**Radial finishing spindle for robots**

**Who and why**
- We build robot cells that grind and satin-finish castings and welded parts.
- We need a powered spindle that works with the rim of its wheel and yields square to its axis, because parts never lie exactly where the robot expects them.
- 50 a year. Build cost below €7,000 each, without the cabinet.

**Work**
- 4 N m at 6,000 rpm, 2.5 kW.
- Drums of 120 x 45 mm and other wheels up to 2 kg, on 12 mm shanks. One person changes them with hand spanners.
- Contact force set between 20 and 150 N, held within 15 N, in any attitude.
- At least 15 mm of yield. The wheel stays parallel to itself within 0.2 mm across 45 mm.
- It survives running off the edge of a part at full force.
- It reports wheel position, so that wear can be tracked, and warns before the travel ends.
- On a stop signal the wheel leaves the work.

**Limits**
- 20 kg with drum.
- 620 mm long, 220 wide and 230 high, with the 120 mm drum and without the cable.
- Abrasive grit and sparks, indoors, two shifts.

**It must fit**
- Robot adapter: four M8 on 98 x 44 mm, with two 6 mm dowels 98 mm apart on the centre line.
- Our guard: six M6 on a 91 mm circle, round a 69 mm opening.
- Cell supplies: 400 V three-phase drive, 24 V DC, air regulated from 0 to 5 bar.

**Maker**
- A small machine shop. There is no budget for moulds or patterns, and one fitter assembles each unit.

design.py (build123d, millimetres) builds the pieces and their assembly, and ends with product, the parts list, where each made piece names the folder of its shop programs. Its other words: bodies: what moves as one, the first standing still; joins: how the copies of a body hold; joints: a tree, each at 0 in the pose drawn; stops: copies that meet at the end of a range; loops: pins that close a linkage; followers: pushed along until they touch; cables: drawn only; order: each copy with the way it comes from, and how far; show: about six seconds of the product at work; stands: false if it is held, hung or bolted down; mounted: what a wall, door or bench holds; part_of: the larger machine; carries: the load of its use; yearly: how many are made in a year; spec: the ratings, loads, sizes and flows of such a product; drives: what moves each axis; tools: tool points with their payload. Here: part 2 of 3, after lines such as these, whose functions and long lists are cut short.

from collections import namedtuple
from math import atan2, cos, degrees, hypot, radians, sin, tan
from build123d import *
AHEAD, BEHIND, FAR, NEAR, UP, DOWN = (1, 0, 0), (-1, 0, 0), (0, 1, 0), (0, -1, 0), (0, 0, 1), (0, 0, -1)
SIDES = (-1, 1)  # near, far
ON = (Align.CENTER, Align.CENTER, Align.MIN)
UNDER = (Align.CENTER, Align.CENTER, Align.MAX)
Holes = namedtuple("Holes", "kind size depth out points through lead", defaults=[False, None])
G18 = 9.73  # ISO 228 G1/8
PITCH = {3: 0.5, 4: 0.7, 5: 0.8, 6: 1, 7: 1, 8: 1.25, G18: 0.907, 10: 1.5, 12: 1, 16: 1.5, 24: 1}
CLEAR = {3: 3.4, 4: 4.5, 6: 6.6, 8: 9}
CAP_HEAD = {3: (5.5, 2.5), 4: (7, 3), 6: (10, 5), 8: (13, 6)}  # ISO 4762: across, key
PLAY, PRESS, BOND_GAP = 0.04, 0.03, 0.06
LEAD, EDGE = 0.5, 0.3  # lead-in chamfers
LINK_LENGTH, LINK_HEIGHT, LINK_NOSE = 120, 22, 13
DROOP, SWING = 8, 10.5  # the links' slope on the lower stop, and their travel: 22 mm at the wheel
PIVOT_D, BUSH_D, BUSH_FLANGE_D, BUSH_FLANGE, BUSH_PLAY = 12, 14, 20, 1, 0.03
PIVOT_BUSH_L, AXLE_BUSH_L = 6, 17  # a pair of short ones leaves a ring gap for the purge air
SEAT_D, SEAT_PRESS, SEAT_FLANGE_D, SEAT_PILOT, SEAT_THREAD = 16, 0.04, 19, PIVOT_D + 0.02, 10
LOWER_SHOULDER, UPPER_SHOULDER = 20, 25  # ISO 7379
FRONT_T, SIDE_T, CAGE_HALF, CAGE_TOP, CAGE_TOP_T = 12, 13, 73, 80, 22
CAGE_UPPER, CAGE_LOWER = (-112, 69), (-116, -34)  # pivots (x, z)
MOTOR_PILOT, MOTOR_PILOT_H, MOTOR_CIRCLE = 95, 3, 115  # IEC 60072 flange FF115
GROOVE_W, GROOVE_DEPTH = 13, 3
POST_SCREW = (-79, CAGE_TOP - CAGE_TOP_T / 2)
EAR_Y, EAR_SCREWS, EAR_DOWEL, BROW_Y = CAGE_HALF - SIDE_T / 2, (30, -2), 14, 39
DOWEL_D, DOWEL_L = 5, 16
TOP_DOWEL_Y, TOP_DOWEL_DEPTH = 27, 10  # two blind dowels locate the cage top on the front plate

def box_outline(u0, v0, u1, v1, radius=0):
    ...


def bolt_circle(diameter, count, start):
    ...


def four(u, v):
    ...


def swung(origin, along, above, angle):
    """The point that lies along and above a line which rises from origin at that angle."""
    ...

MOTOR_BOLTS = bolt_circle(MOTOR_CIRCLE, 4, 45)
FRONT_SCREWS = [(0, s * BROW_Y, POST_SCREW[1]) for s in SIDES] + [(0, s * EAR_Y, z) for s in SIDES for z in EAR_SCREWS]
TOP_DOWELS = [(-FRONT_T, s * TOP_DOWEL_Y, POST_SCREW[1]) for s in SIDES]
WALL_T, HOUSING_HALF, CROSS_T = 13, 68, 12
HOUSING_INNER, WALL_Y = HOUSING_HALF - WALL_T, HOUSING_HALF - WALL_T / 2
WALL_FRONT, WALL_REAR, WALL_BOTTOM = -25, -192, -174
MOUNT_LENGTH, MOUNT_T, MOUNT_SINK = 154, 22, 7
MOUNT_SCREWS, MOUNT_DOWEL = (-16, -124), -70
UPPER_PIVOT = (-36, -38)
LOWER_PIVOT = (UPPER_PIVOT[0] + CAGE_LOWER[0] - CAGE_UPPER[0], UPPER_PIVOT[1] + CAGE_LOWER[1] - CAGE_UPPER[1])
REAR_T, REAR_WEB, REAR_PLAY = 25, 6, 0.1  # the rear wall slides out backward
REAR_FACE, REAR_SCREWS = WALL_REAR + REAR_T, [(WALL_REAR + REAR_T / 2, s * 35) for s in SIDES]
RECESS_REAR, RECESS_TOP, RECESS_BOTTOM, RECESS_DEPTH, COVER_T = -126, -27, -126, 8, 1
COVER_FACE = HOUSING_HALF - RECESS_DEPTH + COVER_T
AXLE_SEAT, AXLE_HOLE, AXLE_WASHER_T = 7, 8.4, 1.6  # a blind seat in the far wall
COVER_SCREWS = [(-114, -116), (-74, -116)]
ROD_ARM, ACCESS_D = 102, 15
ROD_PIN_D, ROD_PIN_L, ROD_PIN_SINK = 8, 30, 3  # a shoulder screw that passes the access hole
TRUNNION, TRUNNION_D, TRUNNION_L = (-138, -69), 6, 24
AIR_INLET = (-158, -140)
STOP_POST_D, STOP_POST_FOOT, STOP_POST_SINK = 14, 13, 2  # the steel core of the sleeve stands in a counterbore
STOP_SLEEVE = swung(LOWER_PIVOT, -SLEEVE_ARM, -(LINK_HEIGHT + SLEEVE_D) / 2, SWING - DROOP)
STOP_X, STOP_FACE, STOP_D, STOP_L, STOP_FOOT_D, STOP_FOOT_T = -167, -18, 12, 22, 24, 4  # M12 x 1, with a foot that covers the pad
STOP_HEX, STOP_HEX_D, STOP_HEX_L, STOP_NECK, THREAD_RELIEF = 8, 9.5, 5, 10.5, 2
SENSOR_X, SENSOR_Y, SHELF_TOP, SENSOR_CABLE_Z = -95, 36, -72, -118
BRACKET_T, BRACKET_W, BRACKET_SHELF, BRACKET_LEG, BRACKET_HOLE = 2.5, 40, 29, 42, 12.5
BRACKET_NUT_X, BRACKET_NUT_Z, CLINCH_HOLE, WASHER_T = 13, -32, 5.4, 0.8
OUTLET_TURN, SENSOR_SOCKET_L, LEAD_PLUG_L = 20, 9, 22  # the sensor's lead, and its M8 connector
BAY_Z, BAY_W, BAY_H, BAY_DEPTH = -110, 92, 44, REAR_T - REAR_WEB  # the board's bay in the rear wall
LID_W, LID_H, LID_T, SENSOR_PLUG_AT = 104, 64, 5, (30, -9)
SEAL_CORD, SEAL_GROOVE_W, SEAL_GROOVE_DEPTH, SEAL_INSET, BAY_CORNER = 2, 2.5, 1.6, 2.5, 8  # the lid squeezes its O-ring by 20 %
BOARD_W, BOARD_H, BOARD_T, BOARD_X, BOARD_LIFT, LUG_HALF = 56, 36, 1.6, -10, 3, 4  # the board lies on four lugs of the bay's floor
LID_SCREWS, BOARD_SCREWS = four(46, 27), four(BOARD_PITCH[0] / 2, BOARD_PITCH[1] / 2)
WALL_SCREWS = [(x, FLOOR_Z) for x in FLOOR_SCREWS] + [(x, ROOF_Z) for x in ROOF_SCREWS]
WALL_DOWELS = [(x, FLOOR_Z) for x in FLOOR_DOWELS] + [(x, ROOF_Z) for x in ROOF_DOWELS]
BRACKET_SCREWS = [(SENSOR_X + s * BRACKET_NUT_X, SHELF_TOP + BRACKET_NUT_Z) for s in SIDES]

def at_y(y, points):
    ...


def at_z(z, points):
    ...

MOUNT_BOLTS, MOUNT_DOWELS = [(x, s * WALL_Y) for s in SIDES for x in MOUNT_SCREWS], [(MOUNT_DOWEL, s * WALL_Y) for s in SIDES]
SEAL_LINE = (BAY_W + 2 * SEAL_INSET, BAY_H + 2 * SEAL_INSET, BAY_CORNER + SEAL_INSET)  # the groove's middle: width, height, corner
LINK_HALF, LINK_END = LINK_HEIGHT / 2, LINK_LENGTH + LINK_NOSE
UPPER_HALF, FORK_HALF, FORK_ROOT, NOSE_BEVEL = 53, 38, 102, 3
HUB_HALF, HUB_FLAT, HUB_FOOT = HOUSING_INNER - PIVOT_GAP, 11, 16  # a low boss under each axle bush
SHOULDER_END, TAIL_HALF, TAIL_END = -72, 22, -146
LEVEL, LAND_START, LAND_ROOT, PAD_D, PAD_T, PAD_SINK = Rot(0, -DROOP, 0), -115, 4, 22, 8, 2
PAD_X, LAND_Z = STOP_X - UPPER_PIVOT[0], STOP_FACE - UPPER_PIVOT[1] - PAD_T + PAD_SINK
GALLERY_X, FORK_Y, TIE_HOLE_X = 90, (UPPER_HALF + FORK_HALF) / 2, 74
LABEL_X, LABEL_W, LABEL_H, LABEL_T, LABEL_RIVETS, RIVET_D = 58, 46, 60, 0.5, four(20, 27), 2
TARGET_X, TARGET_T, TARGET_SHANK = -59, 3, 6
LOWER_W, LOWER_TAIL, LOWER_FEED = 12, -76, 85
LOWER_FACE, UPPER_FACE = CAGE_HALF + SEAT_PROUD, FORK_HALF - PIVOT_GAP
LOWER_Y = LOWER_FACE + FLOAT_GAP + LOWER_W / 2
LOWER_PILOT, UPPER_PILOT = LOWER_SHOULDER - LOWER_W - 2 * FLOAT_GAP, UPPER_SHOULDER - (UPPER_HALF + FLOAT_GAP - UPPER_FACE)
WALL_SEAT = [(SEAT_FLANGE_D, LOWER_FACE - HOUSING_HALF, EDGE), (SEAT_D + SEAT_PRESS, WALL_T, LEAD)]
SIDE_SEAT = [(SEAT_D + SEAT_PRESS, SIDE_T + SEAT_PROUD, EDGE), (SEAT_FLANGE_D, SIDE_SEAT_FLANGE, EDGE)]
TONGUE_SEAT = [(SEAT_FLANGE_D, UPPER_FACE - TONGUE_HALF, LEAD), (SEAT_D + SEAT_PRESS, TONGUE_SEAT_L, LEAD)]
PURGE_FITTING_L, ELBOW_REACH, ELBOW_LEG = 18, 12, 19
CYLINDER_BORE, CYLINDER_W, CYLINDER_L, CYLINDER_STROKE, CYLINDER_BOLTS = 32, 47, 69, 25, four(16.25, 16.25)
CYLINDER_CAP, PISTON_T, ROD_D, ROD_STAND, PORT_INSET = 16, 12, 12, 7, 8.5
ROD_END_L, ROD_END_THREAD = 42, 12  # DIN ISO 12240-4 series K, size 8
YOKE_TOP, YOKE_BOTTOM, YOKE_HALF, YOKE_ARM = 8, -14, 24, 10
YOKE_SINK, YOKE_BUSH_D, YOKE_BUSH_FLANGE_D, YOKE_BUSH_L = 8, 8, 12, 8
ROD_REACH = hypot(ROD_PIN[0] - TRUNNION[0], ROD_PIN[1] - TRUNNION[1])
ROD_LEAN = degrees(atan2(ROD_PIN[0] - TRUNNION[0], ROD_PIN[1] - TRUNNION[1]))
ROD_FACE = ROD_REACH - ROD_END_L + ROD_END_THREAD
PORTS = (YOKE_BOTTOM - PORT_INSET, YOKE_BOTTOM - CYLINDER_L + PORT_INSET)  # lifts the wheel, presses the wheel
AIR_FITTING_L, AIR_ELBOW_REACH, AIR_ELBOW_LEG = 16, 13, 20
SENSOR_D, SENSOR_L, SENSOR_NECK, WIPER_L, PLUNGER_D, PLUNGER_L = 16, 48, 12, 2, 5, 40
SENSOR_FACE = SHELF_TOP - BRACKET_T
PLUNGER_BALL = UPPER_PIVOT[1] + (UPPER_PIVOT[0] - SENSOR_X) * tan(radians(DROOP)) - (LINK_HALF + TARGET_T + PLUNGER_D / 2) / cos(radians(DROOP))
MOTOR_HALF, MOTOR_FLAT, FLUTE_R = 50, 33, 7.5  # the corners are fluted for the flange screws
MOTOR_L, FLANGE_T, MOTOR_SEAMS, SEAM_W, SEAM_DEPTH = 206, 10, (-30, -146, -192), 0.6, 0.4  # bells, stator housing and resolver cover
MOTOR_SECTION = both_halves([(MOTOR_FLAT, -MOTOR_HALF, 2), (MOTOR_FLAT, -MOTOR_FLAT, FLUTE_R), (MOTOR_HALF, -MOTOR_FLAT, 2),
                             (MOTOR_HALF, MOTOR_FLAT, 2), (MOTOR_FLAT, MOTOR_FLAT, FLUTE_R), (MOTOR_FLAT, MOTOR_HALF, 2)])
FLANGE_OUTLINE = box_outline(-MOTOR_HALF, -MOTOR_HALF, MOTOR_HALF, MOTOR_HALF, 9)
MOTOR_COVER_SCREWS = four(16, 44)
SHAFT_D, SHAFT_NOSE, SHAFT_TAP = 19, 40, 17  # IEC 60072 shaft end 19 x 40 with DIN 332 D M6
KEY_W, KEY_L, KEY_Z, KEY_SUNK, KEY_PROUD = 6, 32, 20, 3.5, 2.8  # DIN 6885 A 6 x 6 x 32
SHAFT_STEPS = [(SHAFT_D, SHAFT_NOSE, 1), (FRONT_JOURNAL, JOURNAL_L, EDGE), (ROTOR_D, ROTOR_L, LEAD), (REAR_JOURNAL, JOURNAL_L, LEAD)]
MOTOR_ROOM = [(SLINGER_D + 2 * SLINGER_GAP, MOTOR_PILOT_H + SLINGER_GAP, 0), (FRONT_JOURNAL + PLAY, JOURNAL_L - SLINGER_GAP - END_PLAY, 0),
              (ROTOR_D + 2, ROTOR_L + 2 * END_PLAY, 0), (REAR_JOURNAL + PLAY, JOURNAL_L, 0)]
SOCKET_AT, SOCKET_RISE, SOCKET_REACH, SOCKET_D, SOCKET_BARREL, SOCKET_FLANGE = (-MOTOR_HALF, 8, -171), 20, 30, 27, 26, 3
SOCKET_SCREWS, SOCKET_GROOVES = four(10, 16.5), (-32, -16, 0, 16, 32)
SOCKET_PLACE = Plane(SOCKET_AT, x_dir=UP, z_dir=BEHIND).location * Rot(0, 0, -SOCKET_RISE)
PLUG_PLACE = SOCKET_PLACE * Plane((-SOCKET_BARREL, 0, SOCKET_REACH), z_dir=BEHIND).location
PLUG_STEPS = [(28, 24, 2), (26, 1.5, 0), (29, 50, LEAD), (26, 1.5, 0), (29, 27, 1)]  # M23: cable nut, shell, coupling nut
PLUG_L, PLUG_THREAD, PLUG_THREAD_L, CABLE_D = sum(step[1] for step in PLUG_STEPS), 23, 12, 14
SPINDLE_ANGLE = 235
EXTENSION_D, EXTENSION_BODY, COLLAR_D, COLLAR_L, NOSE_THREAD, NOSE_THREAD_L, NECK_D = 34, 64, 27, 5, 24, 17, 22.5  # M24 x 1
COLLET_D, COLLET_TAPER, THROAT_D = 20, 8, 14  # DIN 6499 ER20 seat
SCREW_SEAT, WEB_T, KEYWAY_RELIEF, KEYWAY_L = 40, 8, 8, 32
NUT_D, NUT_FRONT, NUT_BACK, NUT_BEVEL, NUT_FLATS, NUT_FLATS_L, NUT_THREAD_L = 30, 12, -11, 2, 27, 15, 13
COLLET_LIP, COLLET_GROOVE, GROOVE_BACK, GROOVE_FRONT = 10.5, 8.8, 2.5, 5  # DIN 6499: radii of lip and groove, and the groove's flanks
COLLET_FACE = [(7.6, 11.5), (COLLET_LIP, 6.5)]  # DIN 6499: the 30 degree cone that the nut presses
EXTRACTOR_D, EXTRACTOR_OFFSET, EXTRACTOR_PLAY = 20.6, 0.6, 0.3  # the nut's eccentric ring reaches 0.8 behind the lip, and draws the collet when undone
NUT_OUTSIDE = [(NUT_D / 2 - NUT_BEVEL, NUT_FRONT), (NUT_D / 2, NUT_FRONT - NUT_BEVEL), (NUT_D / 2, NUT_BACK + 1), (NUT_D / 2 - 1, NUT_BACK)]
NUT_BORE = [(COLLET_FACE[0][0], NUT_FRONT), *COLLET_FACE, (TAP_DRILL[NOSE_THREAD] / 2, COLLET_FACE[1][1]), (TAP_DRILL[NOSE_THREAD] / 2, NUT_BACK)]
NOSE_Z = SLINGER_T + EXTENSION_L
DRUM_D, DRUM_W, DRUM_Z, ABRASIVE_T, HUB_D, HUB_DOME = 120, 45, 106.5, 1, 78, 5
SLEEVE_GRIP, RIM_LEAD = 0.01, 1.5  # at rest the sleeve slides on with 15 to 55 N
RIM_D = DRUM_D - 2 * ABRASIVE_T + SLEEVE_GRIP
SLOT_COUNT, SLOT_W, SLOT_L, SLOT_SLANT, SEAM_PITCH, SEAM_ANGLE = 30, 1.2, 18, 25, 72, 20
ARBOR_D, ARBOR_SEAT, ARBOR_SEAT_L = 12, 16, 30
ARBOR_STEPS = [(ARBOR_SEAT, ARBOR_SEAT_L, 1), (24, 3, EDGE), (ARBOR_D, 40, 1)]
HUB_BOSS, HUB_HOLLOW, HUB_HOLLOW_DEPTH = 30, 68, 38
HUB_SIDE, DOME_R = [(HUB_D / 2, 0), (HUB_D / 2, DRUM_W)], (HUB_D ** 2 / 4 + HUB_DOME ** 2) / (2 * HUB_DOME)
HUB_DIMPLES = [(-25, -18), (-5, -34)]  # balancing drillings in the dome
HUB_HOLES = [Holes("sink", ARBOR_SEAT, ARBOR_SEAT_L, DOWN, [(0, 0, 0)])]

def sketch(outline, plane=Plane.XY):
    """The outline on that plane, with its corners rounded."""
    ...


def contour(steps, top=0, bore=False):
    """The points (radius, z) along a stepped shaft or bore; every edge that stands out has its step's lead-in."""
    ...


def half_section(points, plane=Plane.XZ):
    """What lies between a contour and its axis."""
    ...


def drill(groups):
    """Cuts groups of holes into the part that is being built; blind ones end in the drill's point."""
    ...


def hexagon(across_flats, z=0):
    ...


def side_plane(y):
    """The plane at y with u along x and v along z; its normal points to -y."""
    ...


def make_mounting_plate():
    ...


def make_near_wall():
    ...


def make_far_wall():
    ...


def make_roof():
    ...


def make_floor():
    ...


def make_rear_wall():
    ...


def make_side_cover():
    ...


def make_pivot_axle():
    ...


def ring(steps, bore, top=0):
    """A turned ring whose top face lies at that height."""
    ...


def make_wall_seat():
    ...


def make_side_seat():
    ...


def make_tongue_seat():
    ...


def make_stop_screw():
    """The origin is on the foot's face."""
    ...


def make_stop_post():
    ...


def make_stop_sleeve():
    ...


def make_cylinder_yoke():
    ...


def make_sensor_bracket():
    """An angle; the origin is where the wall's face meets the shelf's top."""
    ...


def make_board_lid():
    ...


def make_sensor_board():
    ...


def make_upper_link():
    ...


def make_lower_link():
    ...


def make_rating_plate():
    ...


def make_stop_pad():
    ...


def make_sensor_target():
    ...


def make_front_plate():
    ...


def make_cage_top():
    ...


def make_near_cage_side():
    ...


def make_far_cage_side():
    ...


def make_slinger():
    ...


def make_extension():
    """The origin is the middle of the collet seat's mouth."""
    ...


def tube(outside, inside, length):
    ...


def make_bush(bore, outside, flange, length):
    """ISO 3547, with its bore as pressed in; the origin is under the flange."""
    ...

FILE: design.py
def make_collet_nut():
    with BuildPart() as nut:
        revolve(half_section(NUT_OUTSIDE), Axis.Z)
        with BuildSketch(Plane.XY.offset(NUT_FRONT)):
            Circle(NUT_D)
            RegularPolygon(NUT_FLATS / 2, 6, major_radius=False, mode=Mode.SUBTRACT)
        extrude(amount=-NUT_FLATS_L, mode=Mode.SUBTRACT)
        revolve(half_section(NUT_BORE), Axis.Z, mode=Mode.SUBTRACT)
        with Locations((0, 0, NUT_BACK)):
            Cylinder(NOSE_THREAD / 2, NUT_THREAD_L, align=ON, mode=Mode.SUBTRACT)
        with BuildSketch(Plane.XY.offset(GROOVE_BACK + EXTRACTOR_PLAY)):
            Circle(NOSE_THREAD / 2)
            with Locations((EXTRACTOR_OFFSET, 0)):
                Circle(EXTRACTOR_D / 2, mode=Mode.SUBTRACT)
        extrude(amount=GROOVE_FRONT - GROOVE_BACK - 2 * EXTRACTOR_PLAY)
    return nut.part


def make_arbor():
    with BuildPart() as arbor:
        revolve(half_section(contour(ARBOR_STEPS, ARBOR_SEAT_L)), Axis.Z)
    return arbor.part


def make_drum_hub():
    with BuildPart() as hub:
        with BuildSketch(Plane.XZ):
            with BuildLine():
                Polyline((0, DRUM_W + HUB_DOME), (0, 0), *HUB_SIDE)
                RadiusArc((0, DRUM_W + HUB_DOME), HUB_SIDE[-1], DOME_R)
            make_face()
        revolve(axis=Axis.Z)
        with BuildSketch():
            Circle(HUB_HOLLOW / 2)
            Circle(HUB_BOSS / 2, mode=Mode.SUBTRACT)
        extrude(amount=HUB_HOLLOW_DEPTH, mode=Mode.SUBTRACT)
        for x, y in HUB_DIMPLES:
            with Locations((x, y, DRUM_W + HUB_DOME - (x * x + y * y) / (2 * DOME_R) - 1.5)):
                Cone(0, 3, 3, align=ON, mode=Mode.SUBTRACT)
        drill(HUB_HOLES)
    return hub.part


def make_drum_rim():
    """Vulcanised on the hub. The slanted slots leave lamellae that swing out with speed and grip the sleeve."""
    with BuildPart() as rim:
        add(ring([(RIM_D, DRUM_W, RIM_LEAD)], [(HUB_D, DRUM_W, 0)], DRUM_W))
        with BuildSketch():
            with PolarLocations(RIM_D / 2, SLOT_COUNT):
                SlotOverall(2 * SLOT_L, SLOT_W, rotation=SLOT_SLANT)
        extrude(amount=DRUM_W, mode=Mode.SUBTRACT)
    return rim.part


def make_abrasive_sleeve():
    with BuildPart() as sleeve:
        add(tube(DRUM_D, DRUM_D - 2 * ABRASIVE_T, DRUM_W))
        with BuildLine():
            Helix(SEAM_PITCH, DRUM_W + 2, DRUM_D / 2, center=(0, 0, -1), lefthand=True)
        with BuildSketch(Plane.XZ):
            with Locations((DRUM_D / 2, -1)):
                Rectangle(0.8, 0.6)
        sweep(is_frenet=True, mode=Mode.SUBTRACT)  # the seam of the spiral-wound cloth
    return sleeve.part


def make_collet():
    """DIN 6499 ER20; the origin is at its gauge diameter."""
    slope = tan(radians(COLLET_TAPER))
    with BuildPart() as collet:
        revolve(half_section([*COLLET_FACE, (COLLET_LIP, GROOVE_FRONT), (COLLET_GROOVE, GROOVE_FRONT), (COLLET_GROOVE, GROOVE_BACK),
                              (COLLET_D / 2 + GROOVE_BACK * slope, GROOVE_BACK), (COLLET_D / 2 - 20 * slope, -20)]), Axis.Z)
        Hole((ARBOR_D - PLAY) / 2)  # as the nut closes it
        for k in range(6):
            with Locations((0, 0, 7.5 if k % 2 else -16)):
                Box(24, 0.5, 30, rotation=(0, 0, 30 * k), align=UNDER if k % 2 else ON, mode=Mode.SUBTRACT)
    return collet.part


def motor_socket():
    """M23 angled socket: its flange lies on z = 0, and its barrel points along -x."""
    barrel = Plane((0, 0, SOCKET_REACH), z_dir=BEHIND)
    with BuildPart() as socket:
        Box(SOCKET_D, SOCKET_D, SOCKET_REACH + SOCKET_D / 2, align=ON)
        fillet(socket.edges().filter_by(Axis.X).group_by(Axis.Z)[-1], 10)
        chamfer(socket.faces().sort_by(Axis.X)[-1].edges().sort_by(Axis.Z)[1:], 2.5)
        with Locations(barrel):
            Cylinder(SOCKET_D / 2 - 0.2, SOCKET_BARREL, align=ON)
            Cylinder(PLUG_THREAD / 2, SOCKET_BARREL + PLUG_THREAD_L, align=ON)
        for angle in SOCKET_GROOVES:
            with Locations(Pos(2 - SOCKET_BARREL, 0, SOCKET_REACH) * Rot(angle, 0, 0) * Pos(0, 0, SOCKET_D / 2 - 1)):
                Box(SOCKET_BARREL + 6, 1.4, 5, align=(Align.MIN, Align.CENTER, Align.MIN), mode=Mode.SUBTRACT)
        extrude(sketch(box_outline(-7, 8, 7, SOCKET_REACH + 6, 2), Plane.YZ.offset(SOCKET_D / 2)), -1.5, mode=Mode.SUBTRACT)
        with BuildSketch():
            RectangleRounded(29, 40, 4)
        extrude(amount=SOCKET_FLANGE)
        with Locations(*at_z(SOCKET_FLANGE, SOCKET_SCREWS)):
            add(make_cap_screw(3, SOCKET_FLANGE - 1))
    return socket.part


def make_motor_case():
    section, pilot = sketch(MOTOR_SECTION), (MOTOR_PILOT - PLAY) / 2
    with BuildPart() as case:
        extrude(sketch(FLANGE_OUTLINE), -FLANGE_T)
        extrude(section, -MOTOR_L)
        revolve(half_section([(pilot - LEAD, MOTOR_PILOT_H), (pilot, MOTOR_PILOT_H - LEAD), (pilot, 0)]), Axis.Z)
        with BuildSketch(*[Plane.XY.offset(z) for z in MOTOR_SEAMS]):
            Circle(2 * MOTOR_HALF)
            offset(section, -SEAM_DEPTH, mode=Mode.SUBTRACT)
        extrude(amount=-SEAM_W, mode=Mode.SUBTRACT)
        revolve(half_section(contour(MOTOR_ROOM, MOTOR_PILOT_H, bore=True)), Axis.Z, mode=Mode.SUBTRACT)
        drill([Holes("drill", CLEAR[8], FLANGE_T, UP, at_z(0, MOTOR_BOLTS), True), Holes("sink", 7.5, 5, DOWN, at_z(-MOTOR_L, MOTOR_COVER_SCREWS))])
        with Locations(*[Plane(point, z_dir=DOWN) for point in at_z(5 - MOTOR_L, MOTOR_COVER_SCREWS)]):
            add(make_cap_screw(4, 4))
        with Locations(SOCKET_PLACE):
            add(motor_socket())
    return case.part


def key_outline():
    with BuildSketch(Plane.YZ.offset(SHAFT_D / 2 - KEY_SUNK)) as face:
        with Locations((0, KEY_Z)):
            SlotOverall(KEY_L, KEY_W, rotation=90)
    return face.sketch


def make_motor_shaft():
    with BuildPart() as shaft:
        revolve(half_section(contour(SHAFT_STEPS, SHAFT_NOSE)), Axis.Z)
        extrude(key_outline(), KEY_W, mode=Mode.SUBTRACT)
        drill([Holes("tap", 6, SHAFT_TAP, UP, [(0, 0, SHAFT_NOSE)])])
    return shaft.part


def make_key():
    with BuildPart() as key:
        extrude(key_outline(), KEY_W)
    return key.part


def make_motor_plug():
    with BuildPart() as plug:
        revolve(half_section(contour(PLUG_STEPS, PLUG_L)), Axis.Z)
        with Locations((0, 0, 3)):
            with PolarLocations(PLUG_STEPS[-1][0] / 2, 8):
                Box(1.2, 1.2, 22, align=ON, mode=Mode.SUBTRACT)
        Cylinder(PLUG_THREAD / 2, PLUG_THREAD_L + 2, align=ON, mode=Mode.SUBTRACT)
        with Locations((0, 0, PLUG_L)):
            Cylinder(CABLE_D / 2 + 0.1, 10, align=UNDER, mode=Mode.SUBTRACT)
    return plug.part


def make_cylinder_barrel():
    """The origin is on the face that the rod leaves."""
    with BuildPart() as barrel:
        with BuildSketch():
            RectangleRounded(CYLINDER_W, CYLINDER_W, 5)
            with Locations(*four(6, CYLINDER_W / 2)):
                Rectangle(4, 7, mode=Mode.SUBTRACT)  # switch grooves
        extrude(amount=-CYLINDER_L)
        with Locations((0, 0, -CYLINDER_CAP)):
            Cylinder(CYLINDER_BORE / 2, CYLINDER_STROKE + PISTON_T, align=UNDER, mode=Mode.SUBTRACT)
        Cylinder(ROD_D / 2, CYLINDER_CAP, align=UNDER, mode=Mode.SUBTRACT)
        drill([Holes("tap", 6, 14, UP, at_z(0, CYLINDER_BOLTS)),
               Holes("sink", G18, 8, AHEAD, [(CYLINDER_W / 2, 0, z - YOKE_BOTTOM) for z in PORTS]),
               Holes("sink", 4, 14, AHEAD, [(CYLINDER_W / 2, 0, z - YOKE_BOTTOM) for z in PORTS]),
               Holes("sink", 3, CYLINDER_L - 2 * PORT_INSET, UP, [(12, 0, -PORT_INSET)])])
    return barrel.part


def make_piston_rod():
    with BuildPart() as rod:
        revolve(half_section(contour([(ROD_D - PLAY, ROD_STAND + CYLINDER_CAP + CYLINDER_STROKE, LEAD), (CYLINDER_BORE - 2 * PLAY, PISTON_T, LEAD)])), Axis.Z)
        drill([Holes("tap", 8, ROD_END_THREAD + 2, UP, [(0, 0, 0)])])
    return rod.part


def make_rod_end():
    with BuildPart() as eye:
        Cylinder(12, 9, rotation=(90, 0, 0))
        Cylinder(5.2, 12, rotation=(90, 0, 0))
        Cylinder(4, ROD_END_L, align=UNDER)
        Cylinder(ROD_PIN_D / 2, 12, rotation=(90, 0, 0), mode=Mode.SUBTRACT)
    return eye.part


def make_wear_sensor():
    """The origin is on the shoulder under its threaded neck."""
    with BuildPart() as sensor:
        revolve(half_section(contour([(9, WIPER_L, 1.5), (12, SENSOR_NECK, LEAD), (SENSOR_D, SENSOR_L, LEAD)], SENSOR_NECK + WIPER_L)), Axis.Z)
        with Locations(Rot(0, 0, OUTLET_TURN) * Plane((0, 0, SENSOR_CABLE_Z - SENSOR_FACE), z_dir=BEHIND).location):
            Cylinder(3.5, 14, align=ON)
        drill([Holes("sink", PLUNGER_D + 0.06, 46, UP, [(0, 0, SENSOR_NECK + WIPER_L)])])
    return sensor.part


def make_sensor_plunger():
    with BuildPart() as plunger:
        with BuildSketch(Plane.XZ):
            Circle(PLUNGER_D / 2)
            Rectangle(PLUNGER_D, PLUNGER_L, align=(Align.CENTER, Align.MAX))
            split(bisect_by=Plane.YZ)
        revolve(axis=Axis.Z)
    return plunger.part


def make_fitting(thread, thread_length, across_flats, length, hose, passage):
    """A straight push-in fitting; its thread points to -z."""
    with BuildPart() as fitting:
        extrude(hexagon(across_flats), length - 8)
        revolve(half_section(contour([(across_flats - 0.5, 1.5, EDGE), (across_flats - 2.5, 1, 0), (across_flats - 0.5, length - 2.5, LEAD),
                                      (thread, thread_length, LEAD)], length)), Axis.Z)
        Hole(passage / 2)
        drill([Holes("sink", hose + 0.1, 10, UP, [(0, 0, length)])])
    return fitting.part


def make_purge_stud():
    with BuildPart() as stud:
        extrude(hexagon(9), 4)
        revolve(half_section(contour([(5, 8, EDGE), (7, 5, LEAD)], 8)), Axis.Z)
        Hole(1.5)
    return stud.part


def elbow(diameter, start, reach, leg, hose):
    """Adds a push-in elbow that rises from start to reach and then points along +x."""
    outlet = Plane((0, 0, reach), z_dir=AHEAD)
    with Locations((0, 0, start)):
        Cylinder(diameter / 2 - 0.7, reach - start, align=ON)
    with Locations(outlet.offset(-diameter / 2)):
        add(ring([(diameter - 2, 3, LEAD), (diameter, leg + diameter / 2 - 5, 1), (diameter - 4, 2, LEAD)], [(hose + 0.1, 10, 0), (3, leg - 8, 0)], leg + diameter / 2))
    with Locations(outlet.offset(-2)):
        Cylinder(1.5, leg, align=ON, mode=Mode.SUBTRACT)
    with Locations((0, 0, reach)):
        Cylinder(1.4, 30, align=UNDER, mode=Mode.SUBTRACT)


def make_purge_elbow():
    with BuildPart() as swivel:
        elbow(9, 4, ELBOW_REACH, ELBOW_LEG, 4)
        Cylinder((5 - PRESS) / 2, 8, align=ON, mode=Mode.SUBTRACT)
    return swivel.part


def make_air_elbow():
    with BuildPart() as fitting:
        extrude(hexagon(13), 5)
        Cylinder(G18 / 2, 5.5, align=UNDER)
        elbow(12, 5, AIR_ELBOW_REACH, AIR_ELBOW_LEG, 6)
    return fitting.part


def make_inlet_bolt():
    with BuildPart() as bolt:
        revolve(half_section(contour([(12.5, 6, EDGE), (G18, 21.5, LEAD)], 22)), Axis.Z)
        extrude(hexagon(5, 22), -4, mode=Mode.SUBTRACT)
        drill([Holes("sink", 5, 17, DOWN, [(0, 0, -5.5)]), Holes("sink", 3, 6, AHEAD, [(6, 0, 8)])])
    return bolt.part


def make_inlet_banjo():
    with BuildPart() as banjo:
        revolve(half_section(contour([(14, 16, LEAD)], 16)), Axis.Z)
        with Locations(Plane((0, 0, 8), z_dir=AHEAD)):
            add(ring([(10, 2, LEAD), (14, 9, 1.5), (10, 9, 0)], [(6, 10, 0), (3, 10, 0)], 20))
        Hole(G18 / 2 + 0.02)
        drill([Holes("sink", 3, 10, AHEAD, [(10, 0, 8)])])
    return banjo.part


def make_sensor_plug():
    with BuildPart() as plug:
        extrude(hexagon(19), 4)
        revolve(half_section(contour([(12, 14, LEAD), (16, LID_T, LEAD)], 14)), Axis.Z)
        drill([Holes("sink", 9, 9, UP, [(0, 0, 14)])])
        with Locations(*at_z(5, bolt_circle(5, 4, 45))):
            Cylinder(0.5, 6, align=ON)
    return plug.part


def make_sensor_socket():
    with BuildPart() as socket:
        extrude(hexagon(19), 3)
        revolve(half_section(contour([(10, SENSOR_SOCKET_L, LEAD), (16, REAR_WEB, LEAD)], SENSOR_SOCKET_L)), Axis.Z)
        drill([Holes("sink", 8, 8, UP, [(0, 0, SENSOR_SOCKET_L)])])
    return socket.part


def make_lead_plug():
    """The origin is on the shoulder of its coupling screw."""
    with BuildPart() as plug:
        revolve(half_section(contour([(7, 6, 1), (9, LEAD_PLUG_L - 13, LEAD), (10, 7, EDGE), (8, 6, LEAD)], LEAD_PLUG_L)), Axis.Z)
        drill([Holes("sink", 4.1, 10, UP, [(0, 0, LEAD_PLUG_L)])])
    return plug.part


def make_lid_seal():
    """An O-ring as it lies in its groove; the origin is in its middle plane."""
    with BuildPart() as seal:
        with BuildSketch(mode=Mode.PRIVATE) as line:
            RectangleRounded(*SEAL_LINE)
        path = line.sketch.wire()
        with BuildSketch(Plane(path @ 0, z_dir=path % 0)):
            Circle(SEAL_CORD / 2)
        sweep(path=path)
    return seal.part


# ---- Standard parts
def make_cap_screw(d, length, head_height=None):
    across, key = CAP_HEAD[d]
    height = head_height or d
    with BuildPart() as screw:
        Cylinder(across / 2, height, align=ON)
        Cylinder(d / 2, length, align=UNDER)
        rims = screw.edges().filter_by(GeomType.CIRCLE).sort_by(Axis.Z)
        chamfer([rims[0], rims[-1]], d / 10)
        extrude(hexagon(key - bool(head_height), height), -0.55 * height, mode=Mode.SUBTRACT)
    return screw.part


def make_shoulder_screw(d, length):
    """ISO 7379; the origin is on the face that the shoulder seats on."""
    across, height, key, thread, thread_length = {8: (13, 5.5, 4, 6, 11), 12: (18, 9, 6, 10, 16)}[d]
    with BuildPart() as screw:
        revolve(half_section(contour([(across, height, LEAD), (d - PLAY, length, 0.2), (thread, thread_length, thread / 10)], length + height)), Axis.Z)
        extrude(hexagon(key, length + height), -0.55 * height, mode=Mode.SUBTRACT)
    return screw.part


def make_button_screw():
    with BuildPart() as screw:
        revolve(half_section([(1.2, 1.65), (2.6, 0.66), (2.85, 0.25), (2.85, 0), (1.5, 0), (1.5, -5.6), (1.15, -6)]), Axis.Z)
        extrude(hexagon(2, 1.65), -1, mode=Mode.SUBTRACT)
    return screw.part


def make_set_screw(d, length):
    with BuildPart() as screw:
        Cylinder(d / 2, length, align=UNDER)
        chamfer(screw.edges().sort_by(Axis.Z)[0], 0.6 * PITCH[d])
        extrude(hexagon(d / 2), -min(0.4 * length, 5), mode=Mode.SUBTRACT)
    return screw.part


def make_nut(d, across_flats, height):
    with BuildPart() as nut:
        extrude(hexagon(across_flats), height)
        revolve(half_section(contour([(1.2 * across_flats, height, 0.11 * across_flats)], height)), Axis.Z, mode=Mode.INTERSECT)
        Hole(d / 2)
    return nut.part


def make_clinch_nut():
    return ring([(7.9, 2, 0), (CLINCH_HOLE, 0.9, 0)], [(4, 2.9, 0)], 2)


def make_dowel(d, length):
    with BuildPart() as dowel:
        Cylinder(d / 2, length, align=ON)
        chamfer(dowel.edges().filter_by(GeomType.CIRCLE), d / 10)
    return dowel.part


def make_trunnion_pin():
    """ISO 8735, with a thread in its outer end to pull it by."""
    with BuildPart() as pin:
        add(make_dowel(TRUNNION_D, TRUNNION_L))
        drill([Holes("tap", 4, 6, UP, [(0, 0, TRUNNION_L)])])
    return pin.part


def make_drive_rivet():
    with BuildPart() as rivet:
        Cylinder(2, 1.3, align=ON)
        fillet(rivet.edges().sort_by(Axis.Z)[-1], 1.2)
        Cylinder(RIVET_D / 2, 5, align=UNDER)
    return rivet.part


# ---- Where the groups stand
def facing(point, out, x_dir=None):
    """The place of a part whose z points out of a face."""
    return Plane(point, x_dir=x_dir, z_dir=out).location


def on_sides(y, points, sides=SIDES, x_dir=None):
    """Places on the near and the far face at that distance from the middle, pointing outward."""
    return [facing((x, s * y, z), (0, s, 0), x_dir) for s in sides for x, z in points]


def inward(y, points, x_dir=None):
    """The same, pointing toward the middle."""
    return [facing((x, s * y, z), (0, -s, 0), x_dir) for s in SIDES for x, z in points]


CAGE = Pos(0, 0, DRUM_D / 2)
PIVOT_X, PIVOT_Z = swung(CAGE_UPPER, -LINK_LENGTH, 0, -DROOP)
HOUSING = CAGE * Pos(PIVOT_X - UPPER_PIVOT[0], 0, PIVOT_Z - UPPER_PIVOT[1])
UPPER = HOUSING * Pos(UPPER_PIVOT[0], 0, UPPER_PIVOT[1]) * Rot(0, DROOP, 0)
LOWER = {s: HOUSING * Pos(LOWER_PIVOT[0], s * LOWER_Y, LOWER_PIVOT[1]) * Rot(0, DROOP, 0) for s in SIDES}
YOKE = HOUSING * Pos(TRUNNION[0], 0, TRUNNION[1]) * Rot(0, ROD_LEAN, 0)
SENSOR = HOUSING * Pos(SENSOR_X, SENSOR_Y, 0)
BAY = HOUSING * facing((WALL_REAR + BAY_DEPTH, 0, BAY_Z), BEHIND, FAR)
BOARD, LID = BAY * Pos(BOARD_X, 0, BOARD_LIFT), BAY * Pos(0, 0, BAY_DEPTH)
SENSOR_SOCKET = HOUSING * facing((REAR_FACE, SENSOR_Y, SENSOR_CABLE_Z), AHEAD, UP)
MOTOR = CAGE * facing((-FRONT_T, 0, 0), AHEAD, FAR)
PLUG = MOTOR * PLUG_PLACE
SPINDLE = MOTOR * Rot(0, 0, SPINDLE_ANGLE)
NOSE = SPINDLE * Pos(0, 0, NOSE_Z)
DRUM = SPINDLE * Pos(0, 0, DRUM_Z)

if __name__ == "__main__":
    dowel, low_screw = make_dowel(DOWEL_D, DOWEL_L), make_cap_screw(6, 25, 4)
    pivot_bush, axle_bush = (make_bush(PIVOT_D, BUSH_D, BUSH_FLANGE_D, length) for length in (PIVOT_BUSH_L, AXLE_BUSH_L))
    yoke_bush = make_bush(TRUNNION_D, YOKE_BUSH_D, YOKE_BUSH_FLANGE_D, YOKE_BUSH_L)
    m3x6, m4x12, m4x20 = (make_cap_screw(*size) for size in ((3, 6), (4, 12), (4, 20)))
    m6x20, m6x25, m6x30, m8x16, m8x20 = (make_cap_screw(*size) for size in ((6, 20), (6, 25), (6, 30), (8, 16), (8, 20)))
    long_pivot, short_pivot = (make_shoulder_screw(PIVOT_D, length) for length in (UPPER_SHOULDER, LOWER_SHOULDER))
    axle_ends = on_sides(COVER_FACE, [UPPER_PIVOT], [-1]) + on_sides(HOUSING_HALF, [UPPER_PIVOT], [1])
    lower_link, gallery_plug = make_lower_link(), make_set_screw(6, 5)
    purge_fitting = make_fitting(5, 4, 8, PURGE_FITTING_L, 4, 2.5)
    assembly = Compound(children=[
        HOUSING * make_far_wall(),  # Far wall-1
        HOUSING * make_near_wall(),  # Near wall-1
        HOUSING * make_mounting_plate(),  # Mounting plate-1
        HOUSING * make_roof(),  # Roof-1
        HOUSING * make_floor(),  # Floor-1
        HOUSING * make_rear_wall(),  # Rear wall-1
        HOUSING * side_plane(COVER_T - COVER_FACE).location * make_side_cover(),  # Side cover-1
        *[HOUSING * place * make_button_screw() for place in on_sides(COVER_FACE, COVER_SCREWS, [-1])],  # Side cover screw
        *[HOUSING * place * low_screw for place in on_sides(HOUSING_HALF, WALL_SCREWS)],  # Wall screw
        *[HOUSING * place * dowel for place in on_sides(HOUSING_INNER - DOWEL_L / 2, WALL_DOWELS)],  # Wall dowel
        *[HOUSING * facing(point, out) * low_screw for z, out in ((WALL_BOTTOM, DOWN), (0, UP)) for point in at_z(z, REAR_SCREWS)],  # Rear wall screw
        *[HOUSING * Pos(point) * m6x30 for point in at_z(MOUNT_T - MOUNT_SINK, MOUNT_BOLTS)],  # Mounting screw
        *[HOUSING * Pos(MOUNT_DOWEL, s * WALL_Y, -DOWEL_L / 2) * dowel for s in SIDES],  # Mounting dowel
        HOUSING * facing((UPPER_PIVOT[0], HOUSING_INNER + AXLE_SEAT, UPPER_PIVOT[1]), FAR) * make_pivot_axle(),  # Pivot axle-1
        *[HOUSING * place * tube(16, AXLE_HOLE, AXLE_WASHER_T) for place in axle_ends],  # Axle washer
        *[HOUSING * place * Pos(0, 0, AXLE_WASHER_T) * m8x16 for place in axle_ends],  # Axle screw
        *[HOUSING * place * make_wall_seat() for place in on_sides(LOWER_FACE, [LOWER_PIVOT])],  # Wall seat
        *[HOUSING * place * short_pivot for place in on_sides(LOWER_FACE - LOWER_PILOT, [LOWER_PIVOT])],  # Housing pivot screw
        *[HOUSING * place * make_stop_sleeve() for place in on_sides(HOUSING_HALF, [STOP_SLEEVE])],  # Stop sleeve
        *[HOUSING * place * make_stop_post() for place in on_sides(HOUSING_HALF, [STOP_SLEEVE])],  # Stop post

        *[HOUSING * place * m6x25 for place in on_sides(HOUSING_HALF + STOP_POST_FOOT, [STOP_SLEEVE])],  # Sleeve screw
        HOUSING * Pos(STOP_X, 0, STOP_FACE) * make_stop_screw(),  # Stop screw-1
        HOUSING * Pos(STOP_X, 0, 0) * make_nut(STOP_D, 18, 6),  # Stop nut-1
        *[HOUSING * place * make_trunnion_pin() for place in on_sides(HOUSING_INNER - TRUNNION_L / 2, [TRUNNION])],  # Trunnion pin
        *[HOUSING * place * make_inlet_bolt() for place in on_sides(HOUSING_HALF, [AIR_INLET], x_dir=UP)],  # Inlet bolt
        *[HOUSING * place * make_inlet_banjo() for place in on_sides(HOUSING_HALF, [AIR_INLET], x_dir=UP)],  # Inlet banjo
        *[HOUSING * place * make_air_elbow() for place in inward(HOUSING_INNER, [AIR_INLET], AHEAD)],  # Air elbow
        HOUSING * Pos(SENSOR_X, HOUSING_INNER, SHELF_TOP) * make_sensor_bracket(),  # Sensor bracket-1
        *[HOUSING * facing(point, NEAR) * make_clinch_nut() for point in at_y(HOUSING_INNER - BRACKET_T, BRACKET_SCREWS)],  # Bracket nut
        *[HOUSING * facing(point, FAR) * tube(9, 4.3, WASHER_T) for point in at_y(HOUSING_HALF, BRACKET_SCREWS)],  # Bracket washer
        *[HOUSING * facing(point, FAR) * m4x20 for point in at_y(HOUSING_HALF + WASHER_T, BRACKET_SCREWS)],  # Bracket screw
        SENSOR * Pos(0, 0, SENSOR_FACE) * make_wear_sensor(),  # Wear sensor-1
        SENSOR * Pos(0, 0, PLUNGER_BALL) * make_sensor_plunger(),  # Sensor plunger-1
        SENSOR * Pos(0, 0, SHELF_TOP) * make_nut(12, 18, 6),  # Sensor nut-1
        SENSOR_SOCKET * make_sensor_socket(),  # Sensor socket-1
        SENSOR_SOCKET * Pos(0, 0, SENSOR_SOCKET_L) * make_lead_plug(),  # Lead plug-1
        LID * Pos(0, 0, -SEAL_GROOVE_DEPTH / 2) * make_lid_seal(),  # Lid seal-1
        LID * make_board_lid(),  # Board lid-1
        *[LID * Pos(point) * m4x12 for point in at_z(LID_T, LID_SCREWS)],  # Lid screw
        LID * Pos(*SENSOR_PLUG_AT, LID_T) * make_sensor_plug(),  # Sensor plug-1
        BOARD * make_sensor_board(),  # Sensor board-1
        *[BOARD * Pos(point) * m3x6 for point in at_z(BOARD_T, BOARD_SCREWS)],  # Board screw

        YOKE * make_cylinder_yoke(),  # Cylinder yoke-1
        *[YOKE * place * yoke_bush for place in on_sides(HUB_HALF, [(0, 0)])],  # Yoke bush
        YOKE * Pos(0, 0, YOKE_BOTTOM) * make_cylinder_barrel(),  # Cylinder barrel-1
        *[YOKE * Pos(point) * m6x25 for point in at_z(YOKE_TOP - YOKE_SINK, CYLINDER_BOLTS)],  # Cylinder screw
        *[YOKE * facing((CYLINDER_W / 2, 0, z), AHEAD) * make_fitting(G18, 5.5, 13, AIR_FITTING_L, 6, 4) for z in PORTS],  # Air fitting
        YOKE * Pos(0, 0, ROD_FACE) * make_piston_rod(),  # Piston rod-1
        YOKE * Pos(0, 0, ROD_FACE) * make_nut(8, 13, 4),  # Rod nut-1
        YOKE * Pos(0, 0, ROD_REACH) * make_rod_end(),  # Rod end-1

        UPPER * make_upper_link(),  # Upper link-1
        *[UPPER * place * axle_bush for place in on_sides(HUB_HALF, [(0, 0)])],  # Axle bush
        *[UPPER * place * pivot_bush for place in on_sides(UPPER_HALF, [(LINK_LENGTH, 0)]) + inward(FORK_HALF, [(LINK_LENGTH, 0)])],  # Pivot bush
        UPPER * facing((-ROD_ARM, ROD_PIN_SINK + ROD_PIN_L - TAIL_HALF, 0), NEAR) * make_shoulder_screw(ROD_PIN_D, ROD_PIN_L),  # Rod pin-1
        UPPER * LEVEL * Pos(PAD_X, 0, LAND_Z - PAD_SINK) * make_stop_pad(),  # Stop pad-1
        UPPER * facing((TARGET_X, SENSOR_Y, -LINK_HALF), DOWN) * make_sensor_target(),  # Sensor target-1
        UPPER * Pos(LABEL_X, 0, LINK_HALF) * make_rating_plate(),  # Rating plate-1
        *[UPPER * Pos(LABEL_X + x, y, LINK_HALF + LABEL_T) * make_drive_rivet() for x, y in LABEL_RIVETS],  # Drive rivet
        UPPER * Pos(GALLERY_X, 0, LINK_HALF) * purge_fitting,  # Purge inlet-1
        *[UPPER * place * make_purge_stud() for place in on_sides(UPPER_HALF, [(GALLERY_X, 0)])],  # Purge stud
        *[UPPER * place * make_purge_elbow() for place in on_sides(UPPER_HALF, [(GALLERY_X, 0)], x_dir=DOWN)],  # Purge elbow
        *[UPPER * facing((LINK_END, s * FORK_Y, 0), AHEAD) * gallery_plug for s in SIDES],  # Gallery plug
        *[LOWER[s] * lower_link for s in SIDES],  # Lower link
        *[LOWER[s] * place * pivot_bush for s in SIDES for place in on_sides(LOWER_W / 2, [(0, 0), (LINK_LENGTH, 0)])],  # Pivot bush
        *[LOWER[s] * Pos(LOWER_FEED, 0, LINK_HALF) * purge_fitting for s in SIDES],  # Purge fitting
        *[LOWER[s] * facing((LINK_END, 0, 0), AHEAD) * gallery_plug for s in SIDES],  # Gallery plug

        CAGE * make_front_plate(),  # Front plate-1
        CAGE * make_cage_top(),  # Cage top-1
        CAGE * make_near_cage_side(),  # Near cage side-1
        CAGE * make_far_cage_side(),  # Far cage side-1
        *[CAGE * facing(point, AHEAD) * m6x25 for point in FRONT_SCREWS],  # Front screw
        *[CAGE * facing((-FRONT_T - DOWEL_L / 2, s * EAR_Y, EAR_DOWEL), AHEAD) * dowel for s in SIDES],  # Cage dowel
        *[CAGE * place * m6x20 for place in on_sides(CAGE_HALF - GROOVE_DEPTH, [POST_SCREW])],  # Post screw
        *[CAGE * facing(point, AHEAD) * Pos(0, 0, -TOP_DOWEL_DEPTH) * dowel for point in TOP_DOWELS],  # Top dowel
        *[CAGE * place * make_tongue_seat() for place in on_sides(UPPER_FACE, [CAGE_UPPER])],  # Tongue seat
        *[CAGE * place * make_side_seat() for place in on_sides(LOWER_FACE, [CAGE_LOWER])],  # Side seat
        *[CAGE * place * long_pivot for place in on_sides(UPPER_FACE - UPPER_PILOT, [CAGE_UPPER])],  # Upper pivot screw
        *[CAGE * place * short_pivot for place in on_sides(LOWER_FACE - LOWER_PILOT, [CAGE_LOWER])],  # Lower pivot screw

        MOTOR * make_motor_case(),  # Motor case-1
        *[MOTOR * facing(point, DOWN) * m8x20 for point in at_z(-FLANGE_T, MOTOR_BOLTS)],  # Motor screw
        PLUG * make_motor_plug(),  # Motor plug-1

        SPINDLE * make_motor_shaft(),  # Motor shaft-1
        SPINDLE * make_key(),  # Key-1
        SPINDLE * make_slinger(),  # Slinger-1
        NOSE * make_extension(),  # Extension-1
        NOSE * Pos(0, 0, -SCREW_SEAT) * m6x25,  # Draw screw-1
        NOSE * make_collet(),  # Collet-1
        NOSE * make_collet_nut(),  # Collet nut-1
        DRUM * make_arbor(),  # Arbor-1
        DRUM * make_drum_hub(),  # Drum hub-1
        DRUM * make_drum_rim(),  # Drum rim-1
        DRUM * Rot(0, 0, SEAM_ANGLE) * make_abrasive_sleeve(),  # Abrasive sleeve-1
    ])


# ---- The product
def made(name, material, finish, **more):
    return {name: {"folder": name.lower().replace(" ", "_"), "material": material, "finish": finish, **more}}


def unit(name, material, finish, grams, *threads, **more):
    return {"bought": name, "material": material, "finish": finish, "grams": grams, "threads": list(threads), **more}


def thread(male, d, pitch, start, end, x=0, y=0):
    return {"male": male, "d": d, "pitch": pitch, "from": [x, y, start], "to": [x, y, end]}


def copies(name, first, last=None):
    """Name-1 to Name-first, or Name-first to Name-last."""
    return [f"{name}-{k}" for k in (range(first, last + 1) if last else range(1, first + 1))]


def ones(*names):
    return [f"{name}-1" for name in names]


def point(place, x=0, y=0, z=0):
    return [round(v, 3) for v in (place * Pos(x, y, z)).position]


def way(place, direction):
    return [round(v, 5) for v in (place * Pos(direction)).position - place.position]


def via(body, place, position, direction):
    return [body, point(place, *position), way(place, direction)]


def put(names, source=None, travel=40):
    step = {"put": [names] if isinstance(names, str) else names}
    return {**step, "from": list(source), "travel": travel} if source else step


ALU, STAINLESS, SEAT_STEEL = "aluminium 6061-T6", "stainless steel 304", "alloy steel 42CrMo4"
GOLD, BLACK, DARK, NICKEL = "#c4a930 anodised aluminium", "#2b2a2a anodised aluminium", "blackened steel", "nickel"
SERVO = ("brushless servo motor 100 x 206, IEC FF115, shaft 19 x 40, 400 V, 2.5 kW, 4 N m at 6000 rpm, self-cooled, class F, IP65, "
         "with shaft seal, resolver, PT1000 and M23 hybrid connector")
EXPANDING_DRUM = "expanding drum 120 x 45 on a 12 mm shank, rubber vulcanised on its hub, ground true, balanced G6.3, 7600 rpm at most"
AIR_CYLINDER = "low-friction double-acting pneumatic cylinder ISO 21287, bore 32, stroke 25"
POTENTIOMETER = "spring-return linear position sensor, potentiometer 5 kOhm, stroke 15, IP67 with rod wiper"
BANJO, SWIVEL = "push-in banjo fitting G1/8 for 6 mm tube", "push-in swivel elbow fitting M7 for 4 mm tube"
PIPE_THREAD, PIVOT_THREAD = thread(True, G18, PITCH[G18], 0, -5.5), thread(True, 10, PITCH[10], 0, -16)
SCREWS = {"Side cover screw": "ISO7380 M3x6", "Mounting screw": "ISO4762 M6x30", "Axle screw": "ISO4762 M8x16",
          "Bracket screw": "ISO4762 M4x20", "Lid screw": "ISO4762 M4x12", "Board screw": "ISO4762 M3x6", "Cylinder screw": "ISO4762 M6x25",
          "Gallery plug": "ISO4026 M6x5", "Front screw": "ISO4762 M6x25", "Post screw": "ISO4762 M6x20", "Motor screw": "ISO4762 M8x20",
          "Draw screw": "ISO4762 M6x25", "Sleeve screw": "ISO4762 M6x25"}
STANDARD = {**{f"{place} dowel": "ISO2338 5x16" for place in ("Wall", "Mounting", "Cage", "Top")},  # m6 in H7, drawn without interference
            "Axle washer": "ISO7089 M8", "Bracket washer": "ISO7089 M4", "Bracket nut": "CLINCH M4", "Stop nut": "ISO4035 M12x1", "Rod nut": "ISO4035 M8",
            "Sensor nut": "ISO4035 M12x1"}
BUSHES = {"Pivot bush": ("12 x 14 x 6", 3.5), "Axle bush": ("12 x 14 x 17", 7), "Yoke bush": ("6 x 8 x 8", 2)}  # size, grams
SEATS = {"Wall seat": (WALL_SEAT, LOWER_PILOT), "Side seat": (SIDE_SEAT, LOWER_PILOT), "Tongue seat": (TONGUE_SEAT, UPPER_PILOT)}
# Screws that a joint or the spindle could undo, with the piece that thread locker holds each in. The frame's screws take it too
LOCKED = [*[(f"{screw} pivot screw-{k}", f"{seat} seat-{k}") for screw, seat in (("Housing", "Wall"), ("Lower", "Side"), ("Upper", "Tongue")) for k in (1, 2)],
          *zip(copies("Sleeve screw", 2), ones("Near wall", "Far wall")),
          *zip(copies("Gallery plug", 4), 2 * ["Upper link-1"] + copies("Lower link", 2)),
          ("Axle screw-2", "Pivot axle-1"), ("Rod pin-1", "Upper link-1"), ("Draw screw-1", "Motor shaft-1")]
# The side cover's three screws clamp too little metal to keep their preload. They take low-strength thread locker, so that the cover still comes off
LOCKED += [*[(screw, "Near wall-1") for screw in copies("Side cover screw", 2)], ("Axle screw-1", "Pivot axle-1")]
LOWER_BODY = {-1: "near link", 1: "far link"}
LINK_UP, LINK_DOWN, LINK_AHEAD, ROD_UP = way(UPPER, UP), way(UPPER, DOWN), way(UPPER, AHEAD), way(YOKE, UP)
# One turn of the sensor's cable, which lets the rear wall be drawn out
SERVICE_LOOP = [((-13.2, -4.8, 0), (-1, -0.36, 0)), ((-26, -7.5, 0), BEHIND), ((-39, -6, 13), (0, 0.15, 1)), ((-26, -3, 26), (1, 0.15, 0)), ((-13, 0, 13), (0, 0.1, -1)),
                ((-26, 0.5, 0), BEHIND), ((REAR_FACE + SENSOR_SOCKET_L + LEAD_PLUG_L - 10 - SENSOR_X, 0, 0), BEHIND)]
WHEEL_CONTACT = point(CAGE, DRUM_Z - FRONT_T + DRUM_W / 2, 0, -DRUM_D / 2)

product = {
    "name": "Robotic radial finishing spindle",
    "yearly": 50,
    "pieces": {
        **made("Mounting plate", ALU, GOLD), **made("Near wall", ALU, GOLD), **made("Far wall", ALU, GOLD),
        **made("Roof", ALU, GOLD, threads=[thread(False, STOP_D, PITCH[STOP_D], 0, -CROSS_T, STOP_X)]),
        **made("Floor", ALU, GOLD), **made("Rear wall", ALU, GOLD), **made("Side cover", STAINLESS, "polished stainless steel"),
        **made("Pivot axle", "hardened shaft steel", "steel"),
        **made("Stop screw", "free-cutting steel 11SMnPb30", DARK, threads=[thread(True, STOP_D, PITCH[STOP_D], STOP_FOOT_T + STOP_L, STOP_FOOT_T + THREAD_RELIEF)]),
        **made("Stop sleeve", "TPU", "black plastic"), **made("Stop pad", "TPU", "black plastic"), **made("Stop post", "free-cutting steel 11SMnPb30", DARK),
        **{name: made(name, SEAT_STEEL, DARK, threads=[thread(False, SEAT_THREAD, PITCH[SEAT_THREAD], -pilot, -steps[0][1] - steps[1][1])])[name]
           for name, (steps, pilot) in SEATS.items()},
        **made("Cylinder yoke", ALU, BLACK), **made("Sensor bracket", "aluminium 5052-H32", "aluminium"), **made("Board lid", ALU, GOLD),
        **made("Sensor board", "FR4", "green plastic"), **made("Sensor target", "stainless steel 303", "stainless steel"),
        **made("Upper link", ALU, BLACK), **made("Lower link", "steel C45", DARK), **made("Rating plate", "aluminium 5052-H32", "aluminium"),
        **made("Front plate", ALU, GOLD), **made("Cage top", ALU, GOLD), **made("Near cage side", ALU, GOLD), **made("Far cage side", ALU, GOLD),
        **made("Slinger", STAINLESS, "stainless steel"),
        **made("Extension", "case-hardening steel 16MnCr5", DARK, threads=[thread(True, NOSE_THREAD, PITCH[NOSE_THREAD], 0, -NOSE_THREAD_L)]),
        **{name: {"bought": size, "finish": DARK} for name, size in SCREWS.items()},
        **{name: {"bought": size} for name, size in STANDARD.items()},
        **{name: unit("DIN 7984 low-head socket screw M6x25", "steel", DARK, 7, thread(True, 6, 1, 0, -25)) for name in ("Wall screw", "Rear wall screw")},
        **{name: unit("ISO 7379 shoulder screw 12 x 20, M10", "steel", DARK, 43, PIVOT_THREAD) for name in ("Housing pivot screw", "Lower pivot screw")},
        "Upper pivot screw": unit("ISO 7379 shoulder screw 12 x 25, M10", "steel", DARK, 47, PIVOT_THREAD),
        "Rod pin": unit("ISO 7379 shoulder screw 8 x 30, M6", "steel", DARK, 19, thread(True, 6, 1, 0, -11)),
        "Trunnion pin": unit("ISO 8735 pull dowel 6 x 24", "steel", "steel", 4.5),
        **{name: unit(f"ISO 3547 flanged bush {size}, bronze-backed, PTFE-lined", "phosphor bronze", "bronze", grams) for name, (size, grams) in BUSHES.items()},
        "Drive rivet": unit("ISO 8746 round-head grooved pin 2 x 5", "steel", NICKEL, 0.2),
        "Key": unit("DIN 6885 A parallel key 6 x 6 x 32", "steel", "steel", 9),
        "Motor case": unit(SERVO, "aluminium", "#2b2a2a paint", 5550,
                           {"male": True, "d": PLUG_THREAD, "pitch": 1, "from": point(PLUG_PLACE), "to": point(PLUG_PLACE, z=PLUG_THREAD_L)}),
        "Motor shaft": unit(SERVO, "steel", "steel", 1850, thread(False, 6, 1, SHAFT_NOSE, SHAFT_NOSE - SHAFT_TAP)),
        "Motor plug": unit("M23 hybrid cable plug, 630 V, 20 A, with cable clamp", "zinc", "chrome", 150, thread(False, PLUG_THREAD, 1, 0, PLUG_THREAD_L + 2)),
        "Sensor plug": unit("M12 panel plug, 4 poles, A-coded, M16x1.5 mounting thread", "brass", NICKEL, 16, thread(True, 16, 1.5, 0, -LID_T)),
        "Sensor socket": unit("M8 panel socket, 3 poles, IP67, M16x1.5 mounting thread, with wires", "brass", NICKEL, 14, thread(True, 16, 1.5, 0, -REAR_WEB),
                              thread(False, 8, 1, SENSOR_SOCKET_L, SENSOR_SOCKET_L - 8)),
        "Lead plug": unit("M8 cable plug, 3 poles, IP67, moulded on the sensor's lead", "TPU", "black plastic", 5, thread(True, 8, 1, 0, -6)),
        "Lid seal": unit("ISO 3601 O-ring, cord 2, 85 inside", "rubber NBR", "black rubber", 1),
        "Wear sensor": unit(POTENTIOMETER, "aluminium", "aluminium", 35, thread(True, 12, 1, 0, SENSOR_NECK)),
        "Sensor plunger": unit(POTENTIOMETER, "stainless steel", "steel", 6),
        "Cylinder barrel": unit(AIR_CYLINDER, "aluminium", "aluminium", 280, *[thread(False, 6, 1, 0, -14, x, y) for x, y in CYLINDER_BOLTS],
                                *[{"male": False, "d": G18, "pitch": PITCH[G18], "from": [CYLINDER_W / 2, 0, z - YOKE_BOTTOM],
                                   "to": [CYLINDER_W / 2 - 8, 0, z - YOKE_BOTTOM]} for z in PORTS]),
        "Piston rod": unit(AIR_CYLINDER, "stainless steel", "steel", 65, thread(False, 8, 1.25, 0, -ROD_END_THREAD - 2)),
        "Rod end": unit("rod end DIN ISO 12240-4 K, bore 8, male M8", "steel", "zinc steel", 38, thread(True, 8, 1.25, -17, -ROD_END_L)),
        "Air fitting": unit("push-in fitting G1/8 for 6 mm tube", "brass", NICKEL, 12, PIPE_THREAD),
        "Air elbow": unit("push-in swivel elbow fitting G1/8 for 6 mm tube", "brass", "black plastic", 14, PIPE_THREAD),
        "Inlet bolt": unit(BANJO, "brass", NICKEL, 14, PIPE_THREAD), "Inlet banjo": unit(BANJO, "PBT-GF30", "black plastic", 5),
        "Purge stud": unit(SWIVEL, "brass", NICKEL, 5, thread(True, 7, 1, 0, -5)), "Purge elbow": unit(SWIVEL, "PBT-GF30", "black plastic", 2),
        **{name: unit("push-in fitting M5 for 4 mm tube", "brass", NICKEL, 5, thread(True, 5, 0.8, 0, -4)) for name in ("Purge inlet", "Purge fitting")},
        "Collet": unit("DIN 6499 spring collet ER20 for a 12 mm shank", "spring steel", "steel", 30),
        "Collet nut": unit("DIN 6499 ER20 collet nut M24x1, hardened, ground and balanced, with eccentric extractor ring", "steel", DARK, 47,
                           thread(False, NOSE_THREAD, PITCH[NOSE_THREAD], NUT_BACK, NUT_BACK + NUT_THREAD_L)),
        "Arbor": unit(EXPANDING_DRUM, "steel", DARK, 93), "Drum hub": unit(EXPANDING_DRUM, "aluminium", "#c4bdb0 anodised aluminium", 295),
        "Drum rim": unit(EXPANDING_DRUM, "rubber NBR", "#cbc3b3 rubber", 295),
        "Abrasive sleeve": unit("abrasive sleeve 120 x 45, corundum P60", "phenolic laminate", "#8a4a3a matt paint", 25),  # resin-bonded grit on cloth
    },
    "bodies": {
        "frame": ["Far wall-1"],
        "upper link": ones("Upper link", "Rod pin", "Stop pad", "Sensor target", "Rating plate", "Purge inlet") + copies("Axle bush", 2) + copies("Pivot bush", 4)
        + copies("Drive rivet", 4) + copies("Purge stud", 2) + copies("Purge elbow", 2) + copies("Gallery plug", 2),
        "near link": ["Lower link-1", "Purge fitting-1", "Gallery plug-3"] + copies("Pivot bush", 5, 8),
        "far link": ["Lower link-2", "Purge fitting-2", "Gallery plug-4"] + copies("Pivot bush", 9, 12),
        "carrier": ones("Front plate", "Cage top", "Near cage side", "Far cage side", "Motor case", "Motor plug")
        + copies("Front screw", 6) + copies("Cage dowel", 2) + copies("Top dowel", 2) + copies("Post screw", 2) + copies("Tongue seat", 2) + copies("Side seat", 2)
        + copies("Upper pivot screw", 2) + copies("Lower pivot screw", 2) + copies("Motor screw", 4),
        "spindle": ones("Motor shaft", "Key", "Slinger", "Extension", "Draw screw", "Collet", "Collet nut", "Arbor", "Drum hub", "Drum rim", "Abrasive sleeve"),
        "cylinder": ones("Cylinder yoke", "Cylinder barrel") + copies("Yoke bush", 2) + copies("Cylinder screw", 4) + copies("Air fitting", 2),
        "piston": ones("Piston rod", "Rod nut", "Rod end"),
        "plunger": ["Sensor plunger-1"],
    },
    "joins": [
        *[[name, "Near wall-1", "press"] for name in copies("Wall dowel", 4) + ["Trunnion pin-1", "Mounting dowel-1", "Wall seat-1"]],
        *[[name, "Far wall-1", "press"] for name in copies("Wall dowel", 5, 8) + ["Trunnion pin-2", "Mounting dowel-2", "Wall seat-2"]],
        *[[f"{name}-{k}", side, "press"] for k, side in enumerate(ones("Near cage side", "Far cage side"), 1) for name in ("Cage dowel", "Side seat")],
        *[[name, "Cage top-1", "press"] for name in copies("Top dowel", 2) + copies("Tongue seat", 2)],
        *[[name, "Sensor bracket-1", "press"] for name in copies("Bracket nut", 2)],
        *[[name, "Upper link-1", "press"] for name in copies("Axle bush", 2) + copies("Pivot bush", 4) + copies("Drive rivet", 4) + ones("Sensor target")],
        ["Stop pad-1", "Upper link-1", "glue"], *[[f"Stop sleeve-{k}", f"Stop post-{k}", "glue"] for k in (1, 2)],
        *[[f"Purge elbow-{k}", f"Purge stud-{k}", "press"] for k in (1, 2)],  # as sold it swivels stiffly on a seal
        *[[name, "Lower link-1", "press"] for name in copies("Pivot bush", 5, 8)],
        *[[name, "Lower link-2", "press"] for name in copies("Pivot bush", 9, 12)],
        *[[screw, host, "glue"] for screw, host in LOCKED],
        *[[name, "Cylinder yoke-1", "press"] for name in copies("Yoke bush", 2)],
        ["Collet-1", "Collet nut-1", "snap"],
        ["Collet-1", "Arbor-1", "clamp"],
        ["Abrasive sleeve-1", "Drum rim-1", "press"],  # a light grip at rest; the lamellae drive it only at speed
    ],
    "joints": [
        {"name": "yield", "type": "hinge", "on": "frame", "moves": "upper link", "at": point(UPPER), "axis": NEAR, "range": [0, SWING]},
        {"name": "cage pivot", "type": "hinge", "on": "upper link", "moves": "carrier", "at": point(UPPER, LINK_LENGTH), "axis": FAR},
        *[{"name": f"{LOWER_BODY[s]} pivot", "type": "hinge", "on": "frame", "moves": LOWER_BODY[s], "at": point(LOWER[s]), "axis": NEAR} for s in SIDES],
        {"name": "spindle", "type": "hinge", "on": "carrier", "moves": "spindle", "at": point(MOTOR), "axis": AHEAD},
        {"name": "trunnion", "type": "hinge", "on": "frame", "moves": "cylinder", "at": point(YOKE), "axis": NEAR},
        {"name": "stroke", "type": "slide", "on": "cylinder", "moves": "piston", "at": point(YOKE), "axis": ROD_UP},
        {"name": "probe", "type": "slide", "on": "frame", "moves": "plunger", "at": point(SENSOR, z=SHELF_TOP), "axis": UP, "range": [-13, 2]},
    ],
    "loops": [*[{"between": [LOWER_BODY[s], "carrier"], "at": point(LOWER[s], LINK_LENGTH), "axis": NEAR} for s in SIDES],
              {"between": ["piston", "upper link"], "at": point(UPPER, -ROD_ARM), "axis": NEAR}],
    "followers": [{"joint": "probe", "between": ["Sensor plunger-1", "Sensor target-1"], "toward": 1}],
